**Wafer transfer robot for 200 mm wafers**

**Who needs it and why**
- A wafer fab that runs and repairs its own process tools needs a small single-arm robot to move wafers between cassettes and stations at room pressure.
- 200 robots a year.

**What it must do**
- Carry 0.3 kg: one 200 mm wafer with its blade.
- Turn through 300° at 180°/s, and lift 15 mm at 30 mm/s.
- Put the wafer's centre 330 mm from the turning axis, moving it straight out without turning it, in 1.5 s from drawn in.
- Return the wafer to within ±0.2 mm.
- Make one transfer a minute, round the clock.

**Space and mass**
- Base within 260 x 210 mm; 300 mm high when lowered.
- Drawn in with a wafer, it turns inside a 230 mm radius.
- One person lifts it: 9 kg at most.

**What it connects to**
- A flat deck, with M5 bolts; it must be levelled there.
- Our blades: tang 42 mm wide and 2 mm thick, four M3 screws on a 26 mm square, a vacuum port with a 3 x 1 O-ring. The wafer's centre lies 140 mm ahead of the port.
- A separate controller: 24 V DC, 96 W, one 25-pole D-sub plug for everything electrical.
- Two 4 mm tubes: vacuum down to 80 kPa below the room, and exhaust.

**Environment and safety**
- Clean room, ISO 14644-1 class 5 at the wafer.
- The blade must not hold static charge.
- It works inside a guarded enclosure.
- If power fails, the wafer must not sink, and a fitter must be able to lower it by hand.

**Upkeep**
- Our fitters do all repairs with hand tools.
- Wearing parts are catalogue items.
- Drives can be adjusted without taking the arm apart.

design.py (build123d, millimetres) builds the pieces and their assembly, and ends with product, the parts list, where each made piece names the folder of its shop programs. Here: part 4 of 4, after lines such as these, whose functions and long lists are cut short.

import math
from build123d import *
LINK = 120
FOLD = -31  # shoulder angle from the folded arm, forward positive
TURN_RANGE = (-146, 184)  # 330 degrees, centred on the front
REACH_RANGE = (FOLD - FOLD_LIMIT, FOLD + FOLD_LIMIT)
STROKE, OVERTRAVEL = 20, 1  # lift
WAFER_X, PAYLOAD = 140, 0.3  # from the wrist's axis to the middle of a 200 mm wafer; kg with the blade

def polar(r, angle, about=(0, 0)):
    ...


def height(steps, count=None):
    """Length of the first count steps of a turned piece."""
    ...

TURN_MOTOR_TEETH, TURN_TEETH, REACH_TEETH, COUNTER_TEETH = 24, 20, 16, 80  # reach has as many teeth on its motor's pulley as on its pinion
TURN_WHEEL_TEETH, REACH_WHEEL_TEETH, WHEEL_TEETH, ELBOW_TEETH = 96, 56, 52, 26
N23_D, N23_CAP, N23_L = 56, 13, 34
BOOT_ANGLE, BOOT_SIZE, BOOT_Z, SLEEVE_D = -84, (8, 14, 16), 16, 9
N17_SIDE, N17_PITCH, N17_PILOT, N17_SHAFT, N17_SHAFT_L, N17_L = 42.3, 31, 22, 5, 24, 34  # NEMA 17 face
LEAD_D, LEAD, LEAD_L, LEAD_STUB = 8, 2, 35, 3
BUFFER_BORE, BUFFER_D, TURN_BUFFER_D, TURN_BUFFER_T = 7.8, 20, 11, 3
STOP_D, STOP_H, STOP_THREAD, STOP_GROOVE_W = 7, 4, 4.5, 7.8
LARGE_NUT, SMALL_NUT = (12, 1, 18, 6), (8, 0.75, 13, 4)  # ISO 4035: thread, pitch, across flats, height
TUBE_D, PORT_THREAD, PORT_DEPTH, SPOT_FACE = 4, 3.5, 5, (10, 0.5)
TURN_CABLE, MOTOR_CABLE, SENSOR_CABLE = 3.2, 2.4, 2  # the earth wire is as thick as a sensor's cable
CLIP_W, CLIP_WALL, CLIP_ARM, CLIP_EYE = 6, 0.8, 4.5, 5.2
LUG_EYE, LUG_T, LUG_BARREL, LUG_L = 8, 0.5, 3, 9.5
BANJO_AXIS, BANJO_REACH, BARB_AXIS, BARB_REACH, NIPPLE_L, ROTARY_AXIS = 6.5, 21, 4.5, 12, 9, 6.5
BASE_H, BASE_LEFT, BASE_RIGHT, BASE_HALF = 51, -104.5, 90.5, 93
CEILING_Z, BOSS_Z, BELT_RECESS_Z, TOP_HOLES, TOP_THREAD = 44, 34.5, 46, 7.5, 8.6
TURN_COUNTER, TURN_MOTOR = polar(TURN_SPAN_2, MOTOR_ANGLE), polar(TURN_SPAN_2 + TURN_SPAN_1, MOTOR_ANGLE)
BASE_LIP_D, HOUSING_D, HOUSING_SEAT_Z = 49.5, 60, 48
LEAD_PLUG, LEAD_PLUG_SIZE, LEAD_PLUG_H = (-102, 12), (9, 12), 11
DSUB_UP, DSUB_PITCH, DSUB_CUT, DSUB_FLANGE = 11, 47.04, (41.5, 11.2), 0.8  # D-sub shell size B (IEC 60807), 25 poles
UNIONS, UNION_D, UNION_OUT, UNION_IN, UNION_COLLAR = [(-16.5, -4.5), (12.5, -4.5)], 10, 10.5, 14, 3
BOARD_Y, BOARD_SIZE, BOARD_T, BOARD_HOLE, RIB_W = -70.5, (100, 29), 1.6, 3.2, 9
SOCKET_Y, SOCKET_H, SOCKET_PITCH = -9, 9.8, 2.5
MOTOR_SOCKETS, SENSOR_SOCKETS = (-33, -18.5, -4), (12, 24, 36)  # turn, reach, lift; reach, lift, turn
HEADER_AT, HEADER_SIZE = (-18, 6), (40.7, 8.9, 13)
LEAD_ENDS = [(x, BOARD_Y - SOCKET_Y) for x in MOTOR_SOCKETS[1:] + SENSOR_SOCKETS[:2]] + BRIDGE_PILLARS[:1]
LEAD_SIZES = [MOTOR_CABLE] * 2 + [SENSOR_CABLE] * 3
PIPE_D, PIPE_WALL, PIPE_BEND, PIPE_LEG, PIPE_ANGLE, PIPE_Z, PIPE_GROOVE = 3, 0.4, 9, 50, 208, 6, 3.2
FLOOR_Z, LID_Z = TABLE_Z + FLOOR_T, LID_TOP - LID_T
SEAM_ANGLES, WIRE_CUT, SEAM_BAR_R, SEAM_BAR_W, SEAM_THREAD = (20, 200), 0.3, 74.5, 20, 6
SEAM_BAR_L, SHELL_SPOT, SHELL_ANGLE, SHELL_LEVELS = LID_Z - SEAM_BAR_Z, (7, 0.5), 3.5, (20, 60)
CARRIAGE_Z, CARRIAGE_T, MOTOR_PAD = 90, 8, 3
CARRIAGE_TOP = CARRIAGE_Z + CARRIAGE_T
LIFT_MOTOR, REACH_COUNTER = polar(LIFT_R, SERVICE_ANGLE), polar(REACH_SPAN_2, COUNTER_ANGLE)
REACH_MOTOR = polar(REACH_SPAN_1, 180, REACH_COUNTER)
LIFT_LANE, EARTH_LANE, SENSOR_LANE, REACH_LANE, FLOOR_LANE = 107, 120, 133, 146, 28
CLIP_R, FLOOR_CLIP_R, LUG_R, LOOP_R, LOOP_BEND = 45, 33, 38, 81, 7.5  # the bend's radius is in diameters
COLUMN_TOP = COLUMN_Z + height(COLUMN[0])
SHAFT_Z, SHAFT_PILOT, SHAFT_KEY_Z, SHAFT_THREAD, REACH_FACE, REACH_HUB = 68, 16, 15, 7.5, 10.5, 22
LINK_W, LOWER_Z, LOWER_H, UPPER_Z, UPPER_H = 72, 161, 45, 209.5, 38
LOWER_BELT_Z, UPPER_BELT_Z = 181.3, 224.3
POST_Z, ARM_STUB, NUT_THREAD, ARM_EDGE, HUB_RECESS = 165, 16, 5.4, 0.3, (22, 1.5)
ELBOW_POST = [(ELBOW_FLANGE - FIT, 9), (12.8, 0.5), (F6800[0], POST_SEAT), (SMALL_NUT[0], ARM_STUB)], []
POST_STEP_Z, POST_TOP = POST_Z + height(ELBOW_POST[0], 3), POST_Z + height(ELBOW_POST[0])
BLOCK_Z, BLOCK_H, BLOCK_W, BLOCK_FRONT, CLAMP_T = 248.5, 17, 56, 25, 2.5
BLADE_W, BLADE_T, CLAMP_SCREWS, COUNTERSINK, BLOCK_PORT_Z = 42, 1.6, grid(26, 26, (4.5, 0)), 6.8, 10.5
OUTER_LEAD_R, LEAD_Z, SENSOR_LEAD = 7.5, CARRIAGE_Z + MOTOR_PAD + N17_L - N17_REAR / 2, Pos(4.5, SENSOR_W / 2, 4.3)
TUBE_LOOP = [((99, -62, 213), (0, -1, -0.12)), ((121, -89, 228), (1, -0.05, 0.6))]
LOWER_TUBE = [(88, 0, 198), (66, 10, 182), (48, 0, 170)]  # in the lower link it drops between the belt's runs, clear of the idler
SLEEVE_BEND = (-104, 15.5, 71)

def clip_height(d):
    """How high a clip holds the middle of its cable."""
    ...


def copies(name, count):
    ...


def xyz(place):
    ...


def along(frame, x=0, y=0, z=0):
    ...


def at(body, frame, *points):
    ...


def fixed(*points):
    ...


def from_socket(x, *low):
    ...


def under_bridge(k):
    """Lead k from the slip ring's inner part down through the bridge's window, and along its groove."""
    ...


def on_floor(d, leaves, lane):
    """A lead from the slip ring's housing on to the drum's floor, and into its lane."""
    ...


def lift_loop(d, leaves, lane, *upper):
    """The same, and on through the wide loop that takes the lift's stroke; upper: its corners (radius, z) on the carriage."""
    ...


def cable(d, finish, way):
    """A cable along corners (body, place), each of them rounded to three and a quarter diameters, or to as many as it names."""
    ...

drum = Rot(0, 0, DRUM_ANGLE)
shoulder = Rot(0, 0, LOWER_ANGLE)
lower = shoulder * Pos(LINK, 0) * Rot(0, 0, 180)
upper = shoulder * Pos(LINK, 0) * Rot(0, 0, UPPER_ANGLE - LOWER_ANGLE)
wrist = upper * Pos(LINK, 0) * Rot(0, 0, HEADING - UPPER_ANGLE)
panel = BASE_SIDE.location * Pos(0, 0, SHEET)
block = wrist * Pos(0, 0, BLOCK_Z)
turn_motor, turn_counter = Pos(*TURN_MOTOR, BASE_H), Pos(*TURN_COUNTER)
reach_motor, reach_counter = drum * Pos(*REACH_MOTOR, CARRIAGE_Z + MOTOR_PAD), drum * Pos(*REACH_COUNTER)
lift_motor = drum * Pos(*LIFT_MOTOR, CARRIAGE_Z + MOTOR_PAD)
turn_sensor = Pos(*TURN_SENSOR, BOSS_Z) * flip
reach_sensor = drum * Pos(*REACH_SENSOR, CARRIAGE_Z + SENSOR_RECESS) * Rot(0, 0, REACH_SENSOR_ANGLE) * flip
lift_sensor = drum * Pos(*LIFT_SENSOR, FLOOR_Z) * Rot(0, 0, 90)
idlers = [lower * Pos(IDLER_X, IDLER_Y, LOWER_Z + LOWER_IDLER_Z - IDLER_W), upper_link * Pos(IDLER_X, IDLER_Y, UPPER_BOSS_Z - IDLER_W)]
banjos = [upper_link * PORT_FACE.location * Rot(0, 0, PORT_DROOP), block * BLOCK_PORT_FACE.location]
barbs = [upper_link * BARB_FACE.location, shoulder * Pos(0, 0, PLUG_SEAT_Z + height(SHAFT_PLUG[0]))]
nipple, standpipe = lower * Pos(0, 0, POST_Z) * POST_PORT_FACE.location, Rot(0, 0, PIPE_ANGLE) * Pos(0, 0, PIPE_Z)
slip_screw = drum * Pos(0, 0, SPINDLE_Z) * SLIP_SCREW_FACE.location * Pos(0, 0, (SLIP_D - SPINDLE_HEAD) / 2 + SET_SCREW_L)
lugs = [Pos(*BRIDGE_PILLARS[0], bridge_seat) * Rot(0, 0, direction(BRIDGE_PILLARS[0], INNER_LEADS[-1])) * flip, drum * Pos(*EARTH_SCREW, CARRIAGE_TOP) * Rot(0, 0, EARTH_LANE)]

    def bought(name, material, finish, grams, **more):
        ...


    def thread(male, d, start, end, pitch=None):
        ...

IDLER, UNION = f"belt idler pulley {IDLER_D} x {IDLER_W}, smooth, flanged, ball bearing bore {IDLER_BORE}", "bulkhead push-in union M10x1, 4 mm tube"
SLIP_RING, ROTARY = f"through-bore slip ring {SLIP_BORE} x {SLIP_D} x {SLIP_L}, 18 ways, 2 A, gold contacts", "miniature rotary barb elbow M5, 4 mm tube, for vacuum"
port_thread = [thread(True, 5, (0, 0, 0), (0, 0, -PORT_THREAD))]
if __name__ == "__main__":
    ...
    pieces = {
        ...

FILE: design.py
        "Turn buffer": bought(f"urethane disc {TURN_BUFFER_D} x {TURN_BUFFER_T}, 90 Shore A", "rubber", "#c8a050 rubber", 0.35),
        "Stop pin": bought("hardened stop pin M4, with collar and urethane sleeve 7 x 4", "alloy steel 42CrMo4", "#c8a050 plastic", 1.2, threads=[thread(True, 4, (0, 0, 0), (0, 0, -STOP_THREAD))]),
        "Shoulder key": bought("round-ended parallel key 3 x 3 x 10", "steel C45", "steel", 0.7),
        "Arm key": bought("round-ended parallel key 2 x 2 x 6", "steel C45", "steel", 0.2),
        "Home sensor": bought("slotted optical sensor with amplifier, 3 mm gap, 24 V 15 mA, NPN output 50 mA, with lead", "PC", "black plastic", 3),
        "Slip ring housing": bought(SLIP_RING, "PBT-GF30", "black plastic", 20),
        "Slip ring core": bought(SLIP_RING, "brass", "brass", 20),
        "Earth lug": bought("crimp ring lug M4, 0.5 mm2", "copper", "tin", 0.4),
        "Controller plug": bought("D-sub panel plug, 25 poles, 3 A, for ribbon cable", "steel", "#a07868 copper", 14),
        "Jack post": bought("D-sub jack post M3 x 6", "brass", "nickel", 0.9, threads=[thread(True, 3, (0, 0, 0), (0, 0, -6))]),
        "Motor lead plug": bought("panel plug and socket, 4 poles, 5 A, snap-in", "PA6", "#d2d2d4 plastic", 3),
        "Motor socket": bought("JST XH socket with plug, 4 poles, 3 A", "PA6", "white plastic", 0.6),
        "Sensor socket": bought("JST XH socket with plug, 3 poles, 3 A", "PA6", "white plastic", 0.5),
        "Ribbon header": bought("box header with plug, 2 x 13 poles, 2.54 mm", "PBT-GF30", "grey plastic", 6),
        "Union body": bought(UNION, "brass", "nickel", 12, threads=[thread(True, UNION_D, (0, 0, 0), (0, 0, -UNION_IN), 1)]),
        "Union collar": bought(UNION, "acetal (POM)", "black plastic", 0.3),
        "Union nut": bought("panel nut M10x1, 12 across flats, 3 thick", "brass", "nickel", 1.2, threads=[thread(False, UNION_D, (0, 0, 0), (0, 0, 3), 1)]),
        "Hose elbow": bought("miniature hose elbow M5, 4 mm tube, banjo with cap nut", "brass", "#4f4c3c nickel", 9, threads=port_thread),
        "Barb elbow": bought("miniature barb elbow M5, 4 mm tube, swivelling", "brass", "nickel", 4, threads=port_thread),
        "Barb nipple": bought("miniature barb nipple M5, 4 mm tube", "brass", "nickel", 1.7, threads=port_thread),
        "Rotary elbow stem": bought(ROTARY, "brass", "nickel", 3, threads=port_thread),
        "Rotary elbow body": bought(ROTARY, "brass", "nickel", 4),
        "Hole plug": bought("snap-in nylon hole plug 8 mm, for a 3 mm wall, flat head 10", "PA6", "white plastic", 0.12),
        "Cap ring": {"bought": "ORING 27x1.5", "material": "rubber FKM", "finish": "black rubber"},
        "Piston ring": {"bought": "ORING 3.5x1.5", "material": "rubber FKM", "finish": "black rubber"},
        **{name: bought(f"nylon P-clip for {d} mm cable, M2.5 eye", "PA6", "white plastic", 0.1) for name, d in (("Motor cable clip", MOTOR_CABLE), ("Sensor cable clip", SENSOR_CABLE))},
    }
    pieces["Shoulder shaft"]["threads"] = [thread(True, LARGE_NUT[0], (0, 0, 0), (0, 0, SHAFT_THREAD), LARGE_NUT[1])]
    pieces["Elbow post"]["threads"] = [thread(True, SMALL_NUT[0], (0, 0, height(ELBOW_POST[0])), (0, 0, height(ELBOW_POST[0]) - NUT_THREAD), SMALL_NUT[1])]
    pieces["Wrist shaft"]["threads"] = [thread(True, SMALL_NUT[0], (0, 0, 0), (0, 0, NUT_THREAD), SMALL_NUT[1])]

    # ------------------------------------------------------------ electrics and vacuum
    # Supply: the controller, in its own box, sends everything through the 25-pole plug and the ribbon to the junction board.
    #   Motor rail: 24 V, 4 A, from the controller's three chopper drivers; its stop button cuts this rail through a safety relay.
    #   Sensor rail: 24 V, 80 mA, fused at 0.2 A on the board; it stays on in a stop, as does the vacuum valve.
    #   Turn motor, 0.75 A a phase: driver 1, socket J2, a four-core cable to the lead plug, then the motor's sleeved leads.
    #   Reach motor, 0.4 A, and lift motor, 1.2 A a phase: drivers 2 and 3, sockets J3 and J4, four-core cables through the slip ring.
    #   Turn and reach run at half their motors' current, so that a stall stays within what the belts may pull: 24 N in each motor's belt,
    #   55 and 67 N in the wheels' belts, and 101 N in both arm belts if the blade of the folded arm stops the turn.
    #   Reach, lift and turn home sensors, 15 mA and an 11 mA pull-up each: inputs 1 to 3, sockets J5 to J7, three-core cables, the first two through the slip ring.
    #   The ribbon's wires bear 1 A, and the lift motor has two for each lead; each home signal lies between two grounds. There is no brake, encoder or fan.
    #   Earth: plug's shell, bare connector plate, base, bare bridge, a wire through the slip ring, carriage. On to the blade, static charge leaks through bare seats
    #   and threads and the conductive grease of the arm's bearings; the blade's seat is left bare.
    # Vacuum: first union, tube, standpipe, piston, shoulder shaft, tube, elbow post, rotary elbow, tube, the two hose elbows and their loop, wrist block, blade.
    #   No tube inside moves. The second union draws air from the base, and from drum and links through the spindle and the column's vent.
    nuts = [banjo * Pos(BANJO_REACH, 0, BANJO_AXIS) for banjo in banjos]
    loop = [["upper link", xyz(nuts[0]), xyz(nuts[0].x_axis.direction)], *[["upper link", xyz(upper * Pos(p)), along(upper, *Vector(way).normalized())] for p, way in TUBE_LOOP],
            ["wrist", xyz(nuts[1]), xyz(-nuts[1].x_axis.direction)]]
    header = (HEADER_AT[0], BOARD_Y - HEADER_AT[1])
    boot = (*polar((N23_D + BOOT_SIZE[0]) / 2, BOOT_ANGLE, TURN_MOTOR), BASE_H + BOOT_Z + BOOT_SIZE[2] - SLEEVE_D / 2)
    on_carriage, under_carriage, barrel = CARRIAGE_TOP + clip_height(MOTOR_CABLE), CARRIAGE_Z - clip_height(SENSOR_CABLE), (LUG_L, 0, LUG_BARREL / 2)
    lift_lead, reach_lead = (LIFT_MOTOR[0] - N17_SIDE / 2 - 3, LIFT_MOTOR[1] - 5), (REACH_MOTOR[0] + 5, REACH_MOTOR[1] + N17_SIDE / 2 + 3)
    loops = [
        lift_loop(MOTOR_CABLE, 157, REACH_LANE, (LOOP_R, on_carriage)) + at("carriage", drum, (*polar(33.5, REACH_LANE), on_carriage), (-29.8, 7, LEAD_Z), (-29.8, -8, LEAD_Z), (*reach_lead, LEAD_Z)),
        lift_loop(MOTOR_CABLE, 97, LIFT_LANE, (LOOP_R, on_carriage)) + at("carriage", drum, (*polar(33.5, LIFT_LANE), on_carriage), (0, lift_lead[1], LEAD_Z), (*lift_lead, LEAD_Z)),
        lift_loop(SENSOR_CABLE, 137, SENSOR_LANE, (LOOP_R, 96), (CLIP_R + CLIP_W, under_carriage)) + at("carriage", reach_sensor * SENSOR_LEAD, (0, 7, 0), (0, 0, 0)),
        on_floor(SENSOR_CABLE, FLOOR_LANE, FLOOR_LANE) + at("drum", drum, (*polar(FLOOR_CLIP_R + CLIP_W, FLOOR_LANE), FLOOR_Z + clip_height(SENSOR_CABLE))) + at("drum", lift_sensor * SENSOR_LEAD, (0, 7, 0), (0, 0, 0)),
        lift_loop(SENSOR_CABLE, 117, EARTH_LANE, (LOOP_R, CARRIAGE_TOP + barrel[2])) + at("carriage", lugs[1], barrel),
    ]
    feeds = [under_bridge(k) + from_socket(x) for k, (x, _) in enumerate(LEAD_ENDS[:-1])] + [under_bridge(-1)[:2] + at("base", lugs[0], barrel)]
    lead_finishes, YELLOW = ["black rubber"] * 2 + ["grey plastic"] * 2 + ["#7a9a20 plastic"], "#d6c84a plastic"
    cables = [
        cable(1, "grey plastic", at("base", panel, (0, DSUB_UP, -12), (0, DSUB_UP, -30)) + fixed((-62, -72, 12), (*header, 10), (*header, BOSS_Z - BOARD_T - HEADER_SIZE[2]))),
        cable(TURN_CABLE, "black rubber", from_socket(MOTOR_SOCKETS[0], 8) + fixed((-62, BOARD_Y - SOCKET_Y, 8), (-88, -14, 8), (*LEAD_PLUG, 12), (*LEAD_PLUG, CEILING_Z - 3))),
        cable(SLEEVE_D, "black rubber", fixed((*LEAD_PLUG, BASE_H + LEAD_PLUG_H), SLEEVE_BEND, boot)),
        cable(SENSOR_CABLE, "grey plastic", from_socket(SENSOR_SOCKETS[2], 12) + fixed((57, BOARD_Y - SOCKET_Y, 12)) + at("base", turn_sensor * SENSOR_LEAD, (0, 15, 0), (0, 0, 0))),
        *[cable(d, finish, way) for ways in (feeds, loops) for d, finish, way in zip(LEAD_SIZES, lead_finishes, ways)],
        cable(TUBE_D, YELLOW, at("base", panel, (*UNIONS[0], -UNION_IN), (*UNIONS[0], -UNION_IN - 8)) + at("base", standpipe, (PIPE_LEG + 14, 0, 0), (PIPE_LEG, 0, 0))),
        cable(TUBE_D, YELLOW, at("lower link", barbs[1], (BARB_REACH, 0, BARB_AXIS)) + at("lower link", lower, *LOWER_TUBE) + at("lower link", nipple, (0, 0, NIPPLE_L))),
        cable(TUBE_D, YELLOW, at("upper link", upper * Pos(0, 0, POST_TOP + ROTARY_AXIS), (BARB_REACH, 0, 0), (LINK / 2, 0, 0)) + at("upper link", barbs[0], (BARB_REACH + 14, 0, BARB_AXIS), (BARB_REACH, 0, BARB_AXIS))),
        {"d": TUBE_D, "finish": YELLOW, "through": loop},
    ]

    # ------------------------------------------------------------ order of assembly
    ABOVE, BELOW = [0, 0, 1], [0, 0, -1]

    def put(names, way=ABOVE, travel=60):
        return {"put": [names] if isinstance(names, str) else names, "from": list(way), "travel": travel}

    def group(name, first, *steps):
        return {"group": name, "steps": [{"put": [first] if isinstance(first, str) else first}, *steps]}

    def rings(name, number):
        return [f"{name} bearing outer-{number}", f"{name} bearing inner-{number}"]

    def wound(name):
        return {"put": [name], "in_place": "wound"}

    def key_in(name, frame, rise):
        return {"put": [name], "path": [along(frame, x=2.5), [0, 0, rise]]}

    def idler_steps(number):
        return [group(f"idler {number}", f"Eccentric-{number}", put([f"Idler wheel-{number}", f"Idler inner ring-{number}"])), put(f"@idler {number}", BELOW), put(f"Eccentric screw-{number}", BELOW)]

    def preload(name, way):
        return [put(f"{name} pressure ring-1", way), put(f"{name} wave washer-1", way)]

    def bush_steps(number):
        return [group(f"bushes {number}", f"Bush housing-{number}", put(f"Ball bush-{2 * number - 1}", BELOW), put(f"Ball bush-{2 * number}")), put(f"@bushes {number}")]

    def shell_steps(number):
        seam, names = drum * Rot(0, 0, SEAM_ANGLES[number - 1]), copies("Shell screw", 8)[4 * number - 4:4 * number]
        return [put(f"Drum shell-{number}", along(seam, y=1), 110),
                *[put(names[2 * k:2 * k + 2], along(seam * Rot(0, 0, angle), x=1), 20) for k, angle in enumerate((SHELL_ANGLE, 180 - SHELL_ANGLE))]]

    # Service: the turn belts, bridge, board and home sensor lie behind the base cover, which carries nothing; each arm belt is set behind its link's cover
    # (the lower one with the lift raised). The arm lifts off at the four screws under the shoulder's cap; the lid then lifts off the lift and reach drives.
    # The drum's halves come off sideways by four screws each, which opens the reach drive with the arm in place.
    # Nuts, set screws, stops and eccentrics' screws get thread locker, and vacuum threads sealant.
    # Tightening: the arm's M8 nuts 4 N m, the shoulder's M12 nut 10 N m, the eccentrics' screws 1.2 N m; crosswise, the housing's screws 1 N m and the turn wheel's 0.8 N m.
    LEFT, FRONT, EAST = [-1, 0, 0], [0, -1, 0], [1, 0, 0]
    clips = copies("Motor cable clip", 4) + copies("Sensor cable clip", 4)
    floor_clips, carriage_clips, clip_screw = clips[:2] + clips[4:7], clips[2:4] + clips[7:], dict(zip(clips, copies("Clip screw", 8)))
    floor_clip_screws, carriage_clip_screws = ([clip_screw[clip] for clip in some] for some in (floor_clips, carriage_clips))
    order = [
        {"put": ["Base-1"]}, put(copies("Turn buffer", 2), travel=15),
        group("housing", "Bearing housing-1", put(rings("Main", 1)), put("Outer spacer-1"), put("Inner spacer-1"), put(rings("Main", 2))),
        put("@housing", BELOW), put(copies("Housing screw", 6), BELOW),
        group("turn motor", ["Turn motor caps-1", "Turn motor stator-1", "Turn motor shaft-1"], put("Turn motor pulley-1", BELOW), put("Set screw-1", EAST, 15)),
        put("@turn motor"), put(copies("Turn motor screw", 4)), put("Motor lead plug-1"),
        # The turning part is built upside down on the bench, from the wrist to the spindle; its frame stays open until the leads are clipped and the lift runs
        group("turning part", "Upper link-1",
              {"put": ["Barb elbow-1"], "path": [along(barbs[0], z=PORT_THREAD + 0.3), [0, 0, -40]]}, put("Hole plug-1", along(upper, y=1), 15),
              put(rings("Wrist", 1), BELOW), put(rings("Wrist", 2)), group("wrist shaft", "Wrist shaft-1", put("Dowel-6")), put("@wrist shaft"), *preload("Wrist", BELOW),
              key_in("Arm key-2", wrist, -30), put("Wrist wheel-1", BELOW), wound("Upper belt-1"), put("Wheel flange-1", BELOW), put("Arm nut-2", BELOW), *idler_steps(2),
              group("hub", "Elbow hub-1", put("Dowel-5"), put("Hub flange-1", BELOW), put(rings("Elbow", 1), BELOW), put(rings("Elbow", 2))),
              put("@hub", BELOW), put(copies("Hub screw", 4), BELOW),
              put("Upper cover-1", BELOW), put(copies("Upper cover screw", 5), BELOW),
              put("Lower link-1", BELOW), wound("Lower belt-1"),
              group("column", "Column-1", put("Dowel-4", BELOW), put(rings("Shoulder", 1), BELOW), put(rings("Shoulder", 2)),
                    group("shaft", "Shoulder shaft-1", put("Stop pin-1", BELOW, 15), put("Dowel-1"), put("Shaft plug-1")), put("@shaft", travel=130)),
              put("@column", BELOW), put(copies("Flange screw", 4)), put("Barb elbow-2"), *idler_steps(1),
              group("post", "Elbow post-1", put("Post ball-1", BELOW, 15), put("Barb nipple-1", along(nipple, z=1), 15)), put("@post", BELOW, 80), put(copies("Post screw", 4), BELOW),
              *preload("Arm", ABOVE), put("Pulley flange-1"), key_in("Arm key-1", lower, 35), put("Post pulley-1"), put("Pulley flange-2"), put("Arm nut-1"),
              put(["Rotary elbow stem-1", "Rotary elbow body-1"]), put("Lower cover-1", BELOW, 110), put(copies("Lower cover screw", 6), BELOW),
              group("lid", "Lid-1", group("service cap", "Service cap-1", put("Cap ring-1", BELOW, 15)), put("@service cap"),
                    put(copies("Guide rod", 2) + copies("Frame post", 6) + copies("Seam bar", 2), BELOW), put(copies("Lid screw", 10)), put(copies("Upper buffer", 2), BELOW, 100)),
              put("@lid", BELOW, 110),
              group("carriage", "Carriage-1",
                    put("Home sensor-2", BELOW), put(["Sensor screw-3", "Sensor screw-4"], BELOW), *bush_steps(1), *bush_steps(2), put(copies("Bush screw", 8)),
                    put(["Lift motor caps-1", "Lift motor stator-1", "Lead screw-1", "Lead nut-1"]), put(copies("Lift motor screw", 4), BELOW),
                    group("reach motor", ["Reach motor caps-1", "Reach motor stator-1", "Reach motor shaft-1"], put("Reach motor pulley-1", BELOW), put("Set screw-4", along(drum, x=1), 15)),
                    put("@reach motor"), put(copies("Reach motor screw", 4), BELOW),
                    group("reach countershaft", "Countershaft housing-1", put(rings("Counter", 3), BELOW), put(rings("Counter", 4)), put("Reach countershaft-1", travel=80)),
                    put("@reach countershaft", travel=80), put(copies("Countershaft screw", 2)),
                    put("Counter pulley-2", BELOW), put("Set screw-5", along(drum, x=1), 45), put("Reach pinion-1", BELOW), put("Set screw-6", along(drum, x=1), 45), wound("Reach motor belt-1"),
                    put("Lift flag-1", BELOW), put(copies("Lift flag screw", 2), BELOW), put("Earth lug-2"), put("Earth screw-1"),
                    put(carriage_clips[:2]), put(carriage_clip_screws[:2]), put(carriage_clips[2], BELOW), put(carriage_clip_screws[2], BELOW)),
              put("@carriage", BELOW, 100), put(copies("Column screw", 4), BELOW), *preload("Shoulder", BELOW), key_in("Shoulder key-1", shoulder, -30),
              group("reach wheel", "Reach wheel-1", put("Reach flag-1"), put(copies("Reach flag screw", 2))),
              put("@reach wheel", BELOW), put("Shoulder nut-1", BELOW), wound("Reach wheel belt-1"), put(copies("Lower buffer", 2), BELOW),
              group("turntable", "Turntable-1",
                    group("spindle", "Spindle-1", put("Dowel-2"), put("Dowel-3", BELOW), put(["Slip ring housing-1", "Slip ring core-1"], BELOW), put("Set screw-7", along(slip_screw, z=1), 20)),
                    put("@spindle", BELOW), put(copies("Spindle screw", 4)), put("Home sensor-3"), put(["Sensor screw-5", "Sensor screw-6"]),
                    put(floor_clips), put(floor_clip_screws), put("Nut post-1"), put(copies("Nut post screw", 2), BELOW)),
              put("@turntable", BELOW), put(copies("Floor screw", 8), BELOW), put(copies("Nut screw", 2), BELOW),
              put("Skirt-1", BELOW, 70), put(copies("Skirt screw", 4), BELOW), put("Turn stop screw-1", BELOW), *shell_steps(1), *shell_steps(2)),
        put("@turning part", travel=90), put("Home sensor-1", BELOW), put(["Sensor screw-1", "Sensor screw-2"], BELOW),
        group("turn wheel", "Turn wheel-1", put("Home flag-1"), put(copies("Turn flag screw", 2))),
        # The motor's belt is hung on the counter pulley on the bench, and goes in with it
        group("turn countershaft", "Countershaft bracket-1", put(rings("Counter", 1), BELOW), group("turn pinion", "Turn countershaft-1", put("Turn pinion-1"), put("Set screw-3", EAST, 30)),
              put("@turn pinion", BELOW), put("Counter spacer-1"), put(rings("Counter", 2)), put("Counter pulley-1"), put("Set screw-2", EAST, 40), wound("Turn motor belt-1")),
        put("@turn countershaft", BELOW), put(copies("Bracket screw", 2), BELOW),
        put("@turn wheel", BELOW), put(copies("Wheel screw", 4), BELOW), wound("Turn wheel belt-1"),
        group("bridge", "Bridge-1", put("Torque pin-1"), group("standpipe", "Standpipe-1", put("Piston-1", travel=15), put("Piston ring-1", travel=15)), put("@standpipe", BELOW, 110)),
        put("@bridge", BELOW, 110), put("Earth lug-1", BELOW), put(copies("Bridge screw", 2), BELOW),
        group("board", "Junction board-1", put(copies("Motor socket", 3) + copies("Sensor socket", 3) + ["Ribbon header-1"], BELOW, 20)),
        put("@board", BELOW), put(copies("Board screw", 4), BELOW),

        group("connectors", "Connector plate-1", put("Controller plug-1", LEFT), put(copies("Jack post", 2), LEFT), put(copies("Jack post nut", 2), EAST),
              put(["Union body-1", "Union collar-1"], LEFT), put(["Union body-2", "Union collar-2"], LEFT), put(copies("Union nut", 2), EAST)),
        put("@connectors", LEFT), put(copies("Connector plate screw", 4), LEFT), put("Label plate-1", FRONT), put(copies("Label screw", 4), FRONT),
        put("Base cover-1", BELOW), put(copies("Base cover screw", 6), BELOW),
        put(copies("Joint cap", 2), travel=20), put(copies("Cap screw", 8)),
        put("Wrist block-1"), put(copies("Block screw", 4)), put("Clamp plate-1"), put(copies("Clamp screw", 4)),
        put("Hose elbow-1", along(banjos[0], z=1), 20), put("Hose elbow-2", along(banjos[1], z=1), 20),
    ]

    # ------------------------------------------------------------ motion
    def hinge(name, on, moves, frame, z, limits=None):
        joint = {"name": name, "type": "hinge", "on": on, "moves": moves, "at": [*xyz(frame)[:2], z], "axis": ABOVE}
        return {**joint, "range": list(limits)} if limits else joint

    def by_belt(follows, drive, ratio, between, belt_name):
        return {"follows": follows, "drive": drive, "ratio": round(ratio, 4), "between": between, "belt": belt_name}

    def ring_pair(name, ring, first=1):
        return [f"{name} bearing {ring}-{first}", f"{name} bearing {ring}-{first + 1}"]

    wafer_centre = xyz(block * Pos(WAFER_X, 0, BLOCK_H))
    product = {
        "name": "Single-arm wafer transfer robot",
        "yearly": 200,
        "pieces": pieces,
        "bodies": {
            "base": ["Base-1"],
            "turn rotor": ["Turn motor shaft-1", "Turn motor pulley-1", "Set screw-1"],
            "turn countershaft": ["Turn countershaft-1", "Counter pulley-1", "Turn pinion-1", "Counter spacer-1", "Set screw-2", "Set screw-3", *ring_pair("Counter", "inner")],
            "drum": ["Turntable-1", "Spindle-1", "Slip ring housing-1", "Set screw-7", "Dowel-2", "Dowel-3", "Turn wheel-1", "Inner spacer-1", *ring_pair("Main", "inner"),
                     *copies("Wheel screw", 4), *copies("Spindle screw", 4), "Home flag-1", *copies("Turn flag screw", 2), "Turn stop screw-1",
                     *copies("Guide rod", 2), *copies("Frame post", 6), *copies("Floor screw", 8), *copies("Lower buffer", 2), *copies("Upper buffer", 2),
                     "Nut post-1", *copies("Nut post screw", 2), "Lead nut-1", *copies("Nut screw", 2), "Home sensor-3", "Sensor screw-5", "Sensor screw-6",
                     "Skirt-1", *copies("Skirt screw", 4), *copies("Drum shell", 2), *copies("Seam bar", 2), *copies("Shell screw", 8), "Lid-1", *copies("Lid screw", 10), "Service cap-1", "Cap ring-1", *floor_clips, *floor_clip_screws],
            "carriage": ["Carriage-1", *copies("Bush housing", 2), *copies("Ball bush", 4), *copies("Bush screw", 8), "Lift motor caps-1", "Lift motor stator-1", *copies("Lift motor screw", 4),
                         "Reach motor caps-1", "Reach motor stator-1", *copies("Reach motor screw", 4), "Countershaft housing-1", *copies("Countershaft screw", 2),
                         *ring_pair("Counter", "outer", 3), "Reach motor belt-1", "Reach wheel belt-1", "Column-1", "Dowel-4", *copies("Column screw", 4), *ring_pair("Shoulder", "outer"),
                         "Home sensor-2", "Sensor screw-3", "Sensor screw-4", "Lift flag-1", *copies("Lift flag screw", 2), *carriage_clips, *carriage_clip_screws, "Earth lug-2", "Earth screw-1"],
            "lift rotor": ["Lead screw-1"],
            "reach rotor": ["Reach motor shaft-1", "Reach motor pulley-1", "Set screw-4"],
            "reach countershaft": ["Reach countershaft-1", "Counter pulley-2", "Reach pinion-1", "Set screw-5", "Set screw-6", *ring_pair("Counter", "inner", 3)],
            "lower link": ["Lower link-1", "Shoulder shaft-1", *ring_pair("Shoulder", "inner"), "Shoulder pressure ring-1", "Shoulder wave washer-1", "Shoulder key-1", "Reach wheel-1", "Shoulder nut-1",
                           "Dowel-1", "Stop pin-1", "Shaft plug-1", "Barb elbow-2", "Reach flag-1", *copies("Reach flag screw", 2), *copies("Flange screw", 4),
                           "Lower cover-1", *copies("Lower cover screw", 6), "Lower belt-1", "Joint cap-1", *copies("Cap screw", 4), "Idler inner ring-1", "Eccentric-1", "Eccentric screw-1",
                           "Elbow post-1", "Post ball-1", "Barb nipple-1", "Rotary elbow stem-1", *copies("Post screw", 4), *ring_pair("Elbow", "inner"),
                           "Arm pressure ring-1", "Arm wave washer-1", "Post pulley-1", *copies("Pulley flange", 2), "Arm key-1", "Arm nut-1"],
            "lower idler": ["Idler wheel-1"],
            "upper link": ["Upper link-1", "Elbow hub-1", "Hub flange-1", "Dowel-5", *copies("Hub screw", 4), *ring_pair("Elbow", "outer"), "Upper cover-1", *copies("Upper cover screw", 5),
                           "Upper belt-1", "Joint cap-2", *copies("Cap screw", 8)[4:], "Idler inner ring-2", "Eccentric-2", "Eccentric screw-2", "Hole plug-1", "Hose elbow-1", "Barb elbow-1",
                           "Rotary elbow body-1", *ring_pair("Wrist", "outer")],
            "upper idler": ["Idler wheel-2"],
            "wrist": ["Wrist block-1", "Wrist shaft-1", "Dowel-6", *ring_pair("Wrist", "inner"), "Wrist pressure ring-1", "Wrist wave washer-1", "Wrist wheel-1", "Wheel flange-1", "Arm key-2", "Arm nut-2",
                      *copies("Block screw", 4), "Clamp plate-1", *copies("Clamp screw", 4), "Hose elbow-2"],
        },
        "joins": [
            ["Cap ring-1", "Service cap-1", "press"], ["Cap ring-1", "Lid-1", "press"],  # the ring is stretched into its groove, and its squeeze holds the cap
            *[[pin, host, "press"] for pin, host in zip(copies("Dowel", 6), ("Shoulder shaft-1", "Spindle-1", "Spindle-1", "Column-1", "Elbow hub-1", "Wrist shaft-1"))],
            ["Torque pin-1", "Bridge-1", "press"], ["Post ball-1", "Elbow post-1", "press"], ["Hole plug-1", "Upper link-1", "snap"], ["Motor lead plug-1", "Base-1", "snap"],
            *[[ring, "Countershaft bracket-1", "glue"] for ring in ring_pair("Counter", "outer")],
            *[[ring, "Countershaft housing-1", "glue"] for ring in ring_pair("Counter", "outer", 3)], *[[ring, "Reach countershaft-1", "glue"] for ring in ring_pair("Counter", "inner", 3)],
            *[[f"Ball bush-{k + 1}", f"Bush housing-{k // 2 + 1}", "glue"] for k in range(4)],
            ["Shaft plug-1", "Shoulder shaft-1", "glue"], ["Standpipe-1", "Bridge-1", "glue"], ["Piston-1", "Standpipe-1", "glue"], *[[disc, "Base-1", "glue"] for disc in copies("Turn buffer", 2)],
            *[[f"Union collar-{k}", f"Union body-{k}", "press"] for k in (1, 2)],  # a collar is captive, and slides in to free the tube
            *[[f"{end} buffer-{k}", f"Guide rod-{k}", "press"] for end in ("Lower", "Upper") for k in (1, 2)],
            *[[name, "Junction board-1", "solder"] for name in copies("Motor socket", 3) + copies("Sensor socket", 3) + ["Ribbon header-1"]],  # only the socket; its plug pulls out
        ],
        # Turn and reach have hard stops a little beyond their ranges, and the lift works 1 mm short of its buffers
        "joints": [
            hinge("turn", "base", "drum", drum, HOUSING_SEAT_Z, TURN_RANGE),
            {"name": "lift", "type": "slide", "on": "drum", "moves": "carriage", "at": [0, 0, CARRIAGE_Z], "axis": ABOVE, "range": [-OVERTRAVEL, STROKE + OVERTRAVEL]},
            hinge("reach", "carriage", "lower link", shoulder, COLUMN_TOP, REACH_RANGE),
            hinge("elbow", "lower link", "upper link", upper, UPPER_Z, (-2 * REACH_RANGE[1], -2 * REACH_RANGE[0])),
            hinge("wrist", "upper link", "wrist", wrist, BLOCK_Z, REACH_RANGE),
            hinge("turn countershaft", "base", "turn countershaft", turn_counter, BOSS_Z),
            hinge("turn rotor", "base", "turn rotor", turn_motor, BASE_H),
            hinge("lift rotor", "carriage", "lift rotor", lift_motor, CARRIAGE_TOP),
            hinge("reach countershaft", "carriage", "reach countershaft", reach_counter, CARRIAGE_TOP),
            hinge("reach rotor", "carriage", "reach rotor", reach_motor, CARRIAGE_TOP),
            hinge("lower idler", "lower link", "lower idler", idlers[0], LOWER_BELT_Z),
            hinge("upper idler", "upper link", "upper idler", idlers[1], UPPER_BELT_Z),
        ],
        "stops": [{"joint": "lift", "at": -OVERTRAVEL, "between": ["Bush housing-1", "Lower buffer-1"]}, {"joint": "lift", "at": STROKE + OVERTRAVEL, "between": ["Bush housing-1", "Upper buffer-1"]}],
        "couples": [
            by_belt("turn countershaft", "turn", TURN_WHEEL_TEETH / TURN_TEETH, ["Turn pinion-1", "Turn wheel-1"], "Turn wheel belt-1"),
            by_belt("turn rotor", "turn countershaft", COUNTER_TEETH / TURN_MOTOR_TEETH, ["Turn motor pulley-1", "Counter pulley-1"], "Turn motor belt-1"),
            {"follows": "lift rotor", "drive": "lift", "ratio": 360 / LEAD, "between": ["Lead screw-1", "Lead nut-1"], "unit": True},
            by_belt("reach countershaft", "reach", REACH_WHEEL_TEETH / REACH_TEETH, ["Reach pinion-1", "Reach wheel-1"], "Reach wheel belt-1"),
            by_belt("reach rotor", "reach countershaft", COUNTER_TEETH / REACH_TEETH, ["Reach motor pulley-1", "Counter pulley-2"], "Reach motor belt-1"),
            # Each link carries its belt round a pulley that stands on the body before it, so the next joint turns the other way
            by_belt("elbow", "reach", -WHEEL_TEETH / ELBOW_TEETH, ["Elbow hub-1", "Column-1"], "Lower belt-1"),
            by_belt("wrist", "elbow", -ELBOW_TEETH / WHEEL_TEETH, ["Wrist wheel-1", "Post pulley-1"], "Upper belt-1"),
        ],
        # Peak: the holding torque at the set current, through 16:1 and 17.5:1 of belts or the 2 mm lead, less their losses; rated: 55 to 60 % of that
        "drives": [
            {"joint": "turn", "by": ["Turn motor stator-1", "Turn motor shaft-1"], "rated": 1.5, "peak": 2.5, "speed": 180},
            {"joint": "lift", "by": ["Lift motor stator-1", "Lead screw-1"], "rated": 100, "peak": 180, "speed": 30},
            {"joint": "reach", "by": ["Reach motor stator-1", "Reach motor shaft-1"], "rated": 1.0, "peak": 1.8, "speed": 120},
        ],
        "tools": [{"on": "Wrist block-1", "at": wafer_centre, "payload_kg": PAYLOAD}],  # blade and wafer, which aren't fitted, both act at the wafer's centre
        "cables": cables,
        "order": order,
        "show": [
            {"move": {"reach": REACH_RANGE[0]}, "seconds": 1.3}, {"move": {"lift": STROKE}, "seconds": 1}, {"move": {"reach": FOLD}, "seconds": 0.9},
            {"move": {"turn": 170}, "seconds": 1.45}, {"move": {"reach": REACH_RANGE[0]}, "seconds": 0.9}, {"move": {"lift": 0}, "seconds": 1},
        ],
        "carries": [{"on": ["Wrist block-1"], "newtons": round(9.81 * PAYLOAD)}],
        "stands": False,  # it is bolted down inside a guarded enclosure: the links shear past each other and the lid
        "mounted": ["Base-1"],
        "spec": {
            "grams": 8000,
            "volts": 24,
            "watts": 96,
            "loads": [{"on": "Wrist block-1", "newtons": round(9.81 * PAYLOAD), "way": BELOW, "at": wafer_centre}],
            # The blade's vacuum lies 0.8 bar below the room, not above it
            "flows": [{"of": "air", "bar": 0.8, "in": xyz(start), "out": xyz(end), "bore": 1.5} for start, end in (
                (block * Pos(0, 0, BLOCK_PORT_Z + 2), nuts[1] * Pos(-1, 0, 0)),
                (nuts[0] * Pos(-1, 0, 0), barbs[0] * Pos(BARB_REACH - 1, 0, BARB_AXIS)),
                (upper * Pos(BARB_REACH - 1, 0, POST_TOP + ROTARY_AXIS), nipple * Pos(0, 0, NIPPLE_L - 1)),
                (barbs[1] * Pos(BARB_REACH - 1, 0, BARB_AXIS), standpipe * Pos(PIPE_LEG - 1, 0, 0)))],
        },
    }
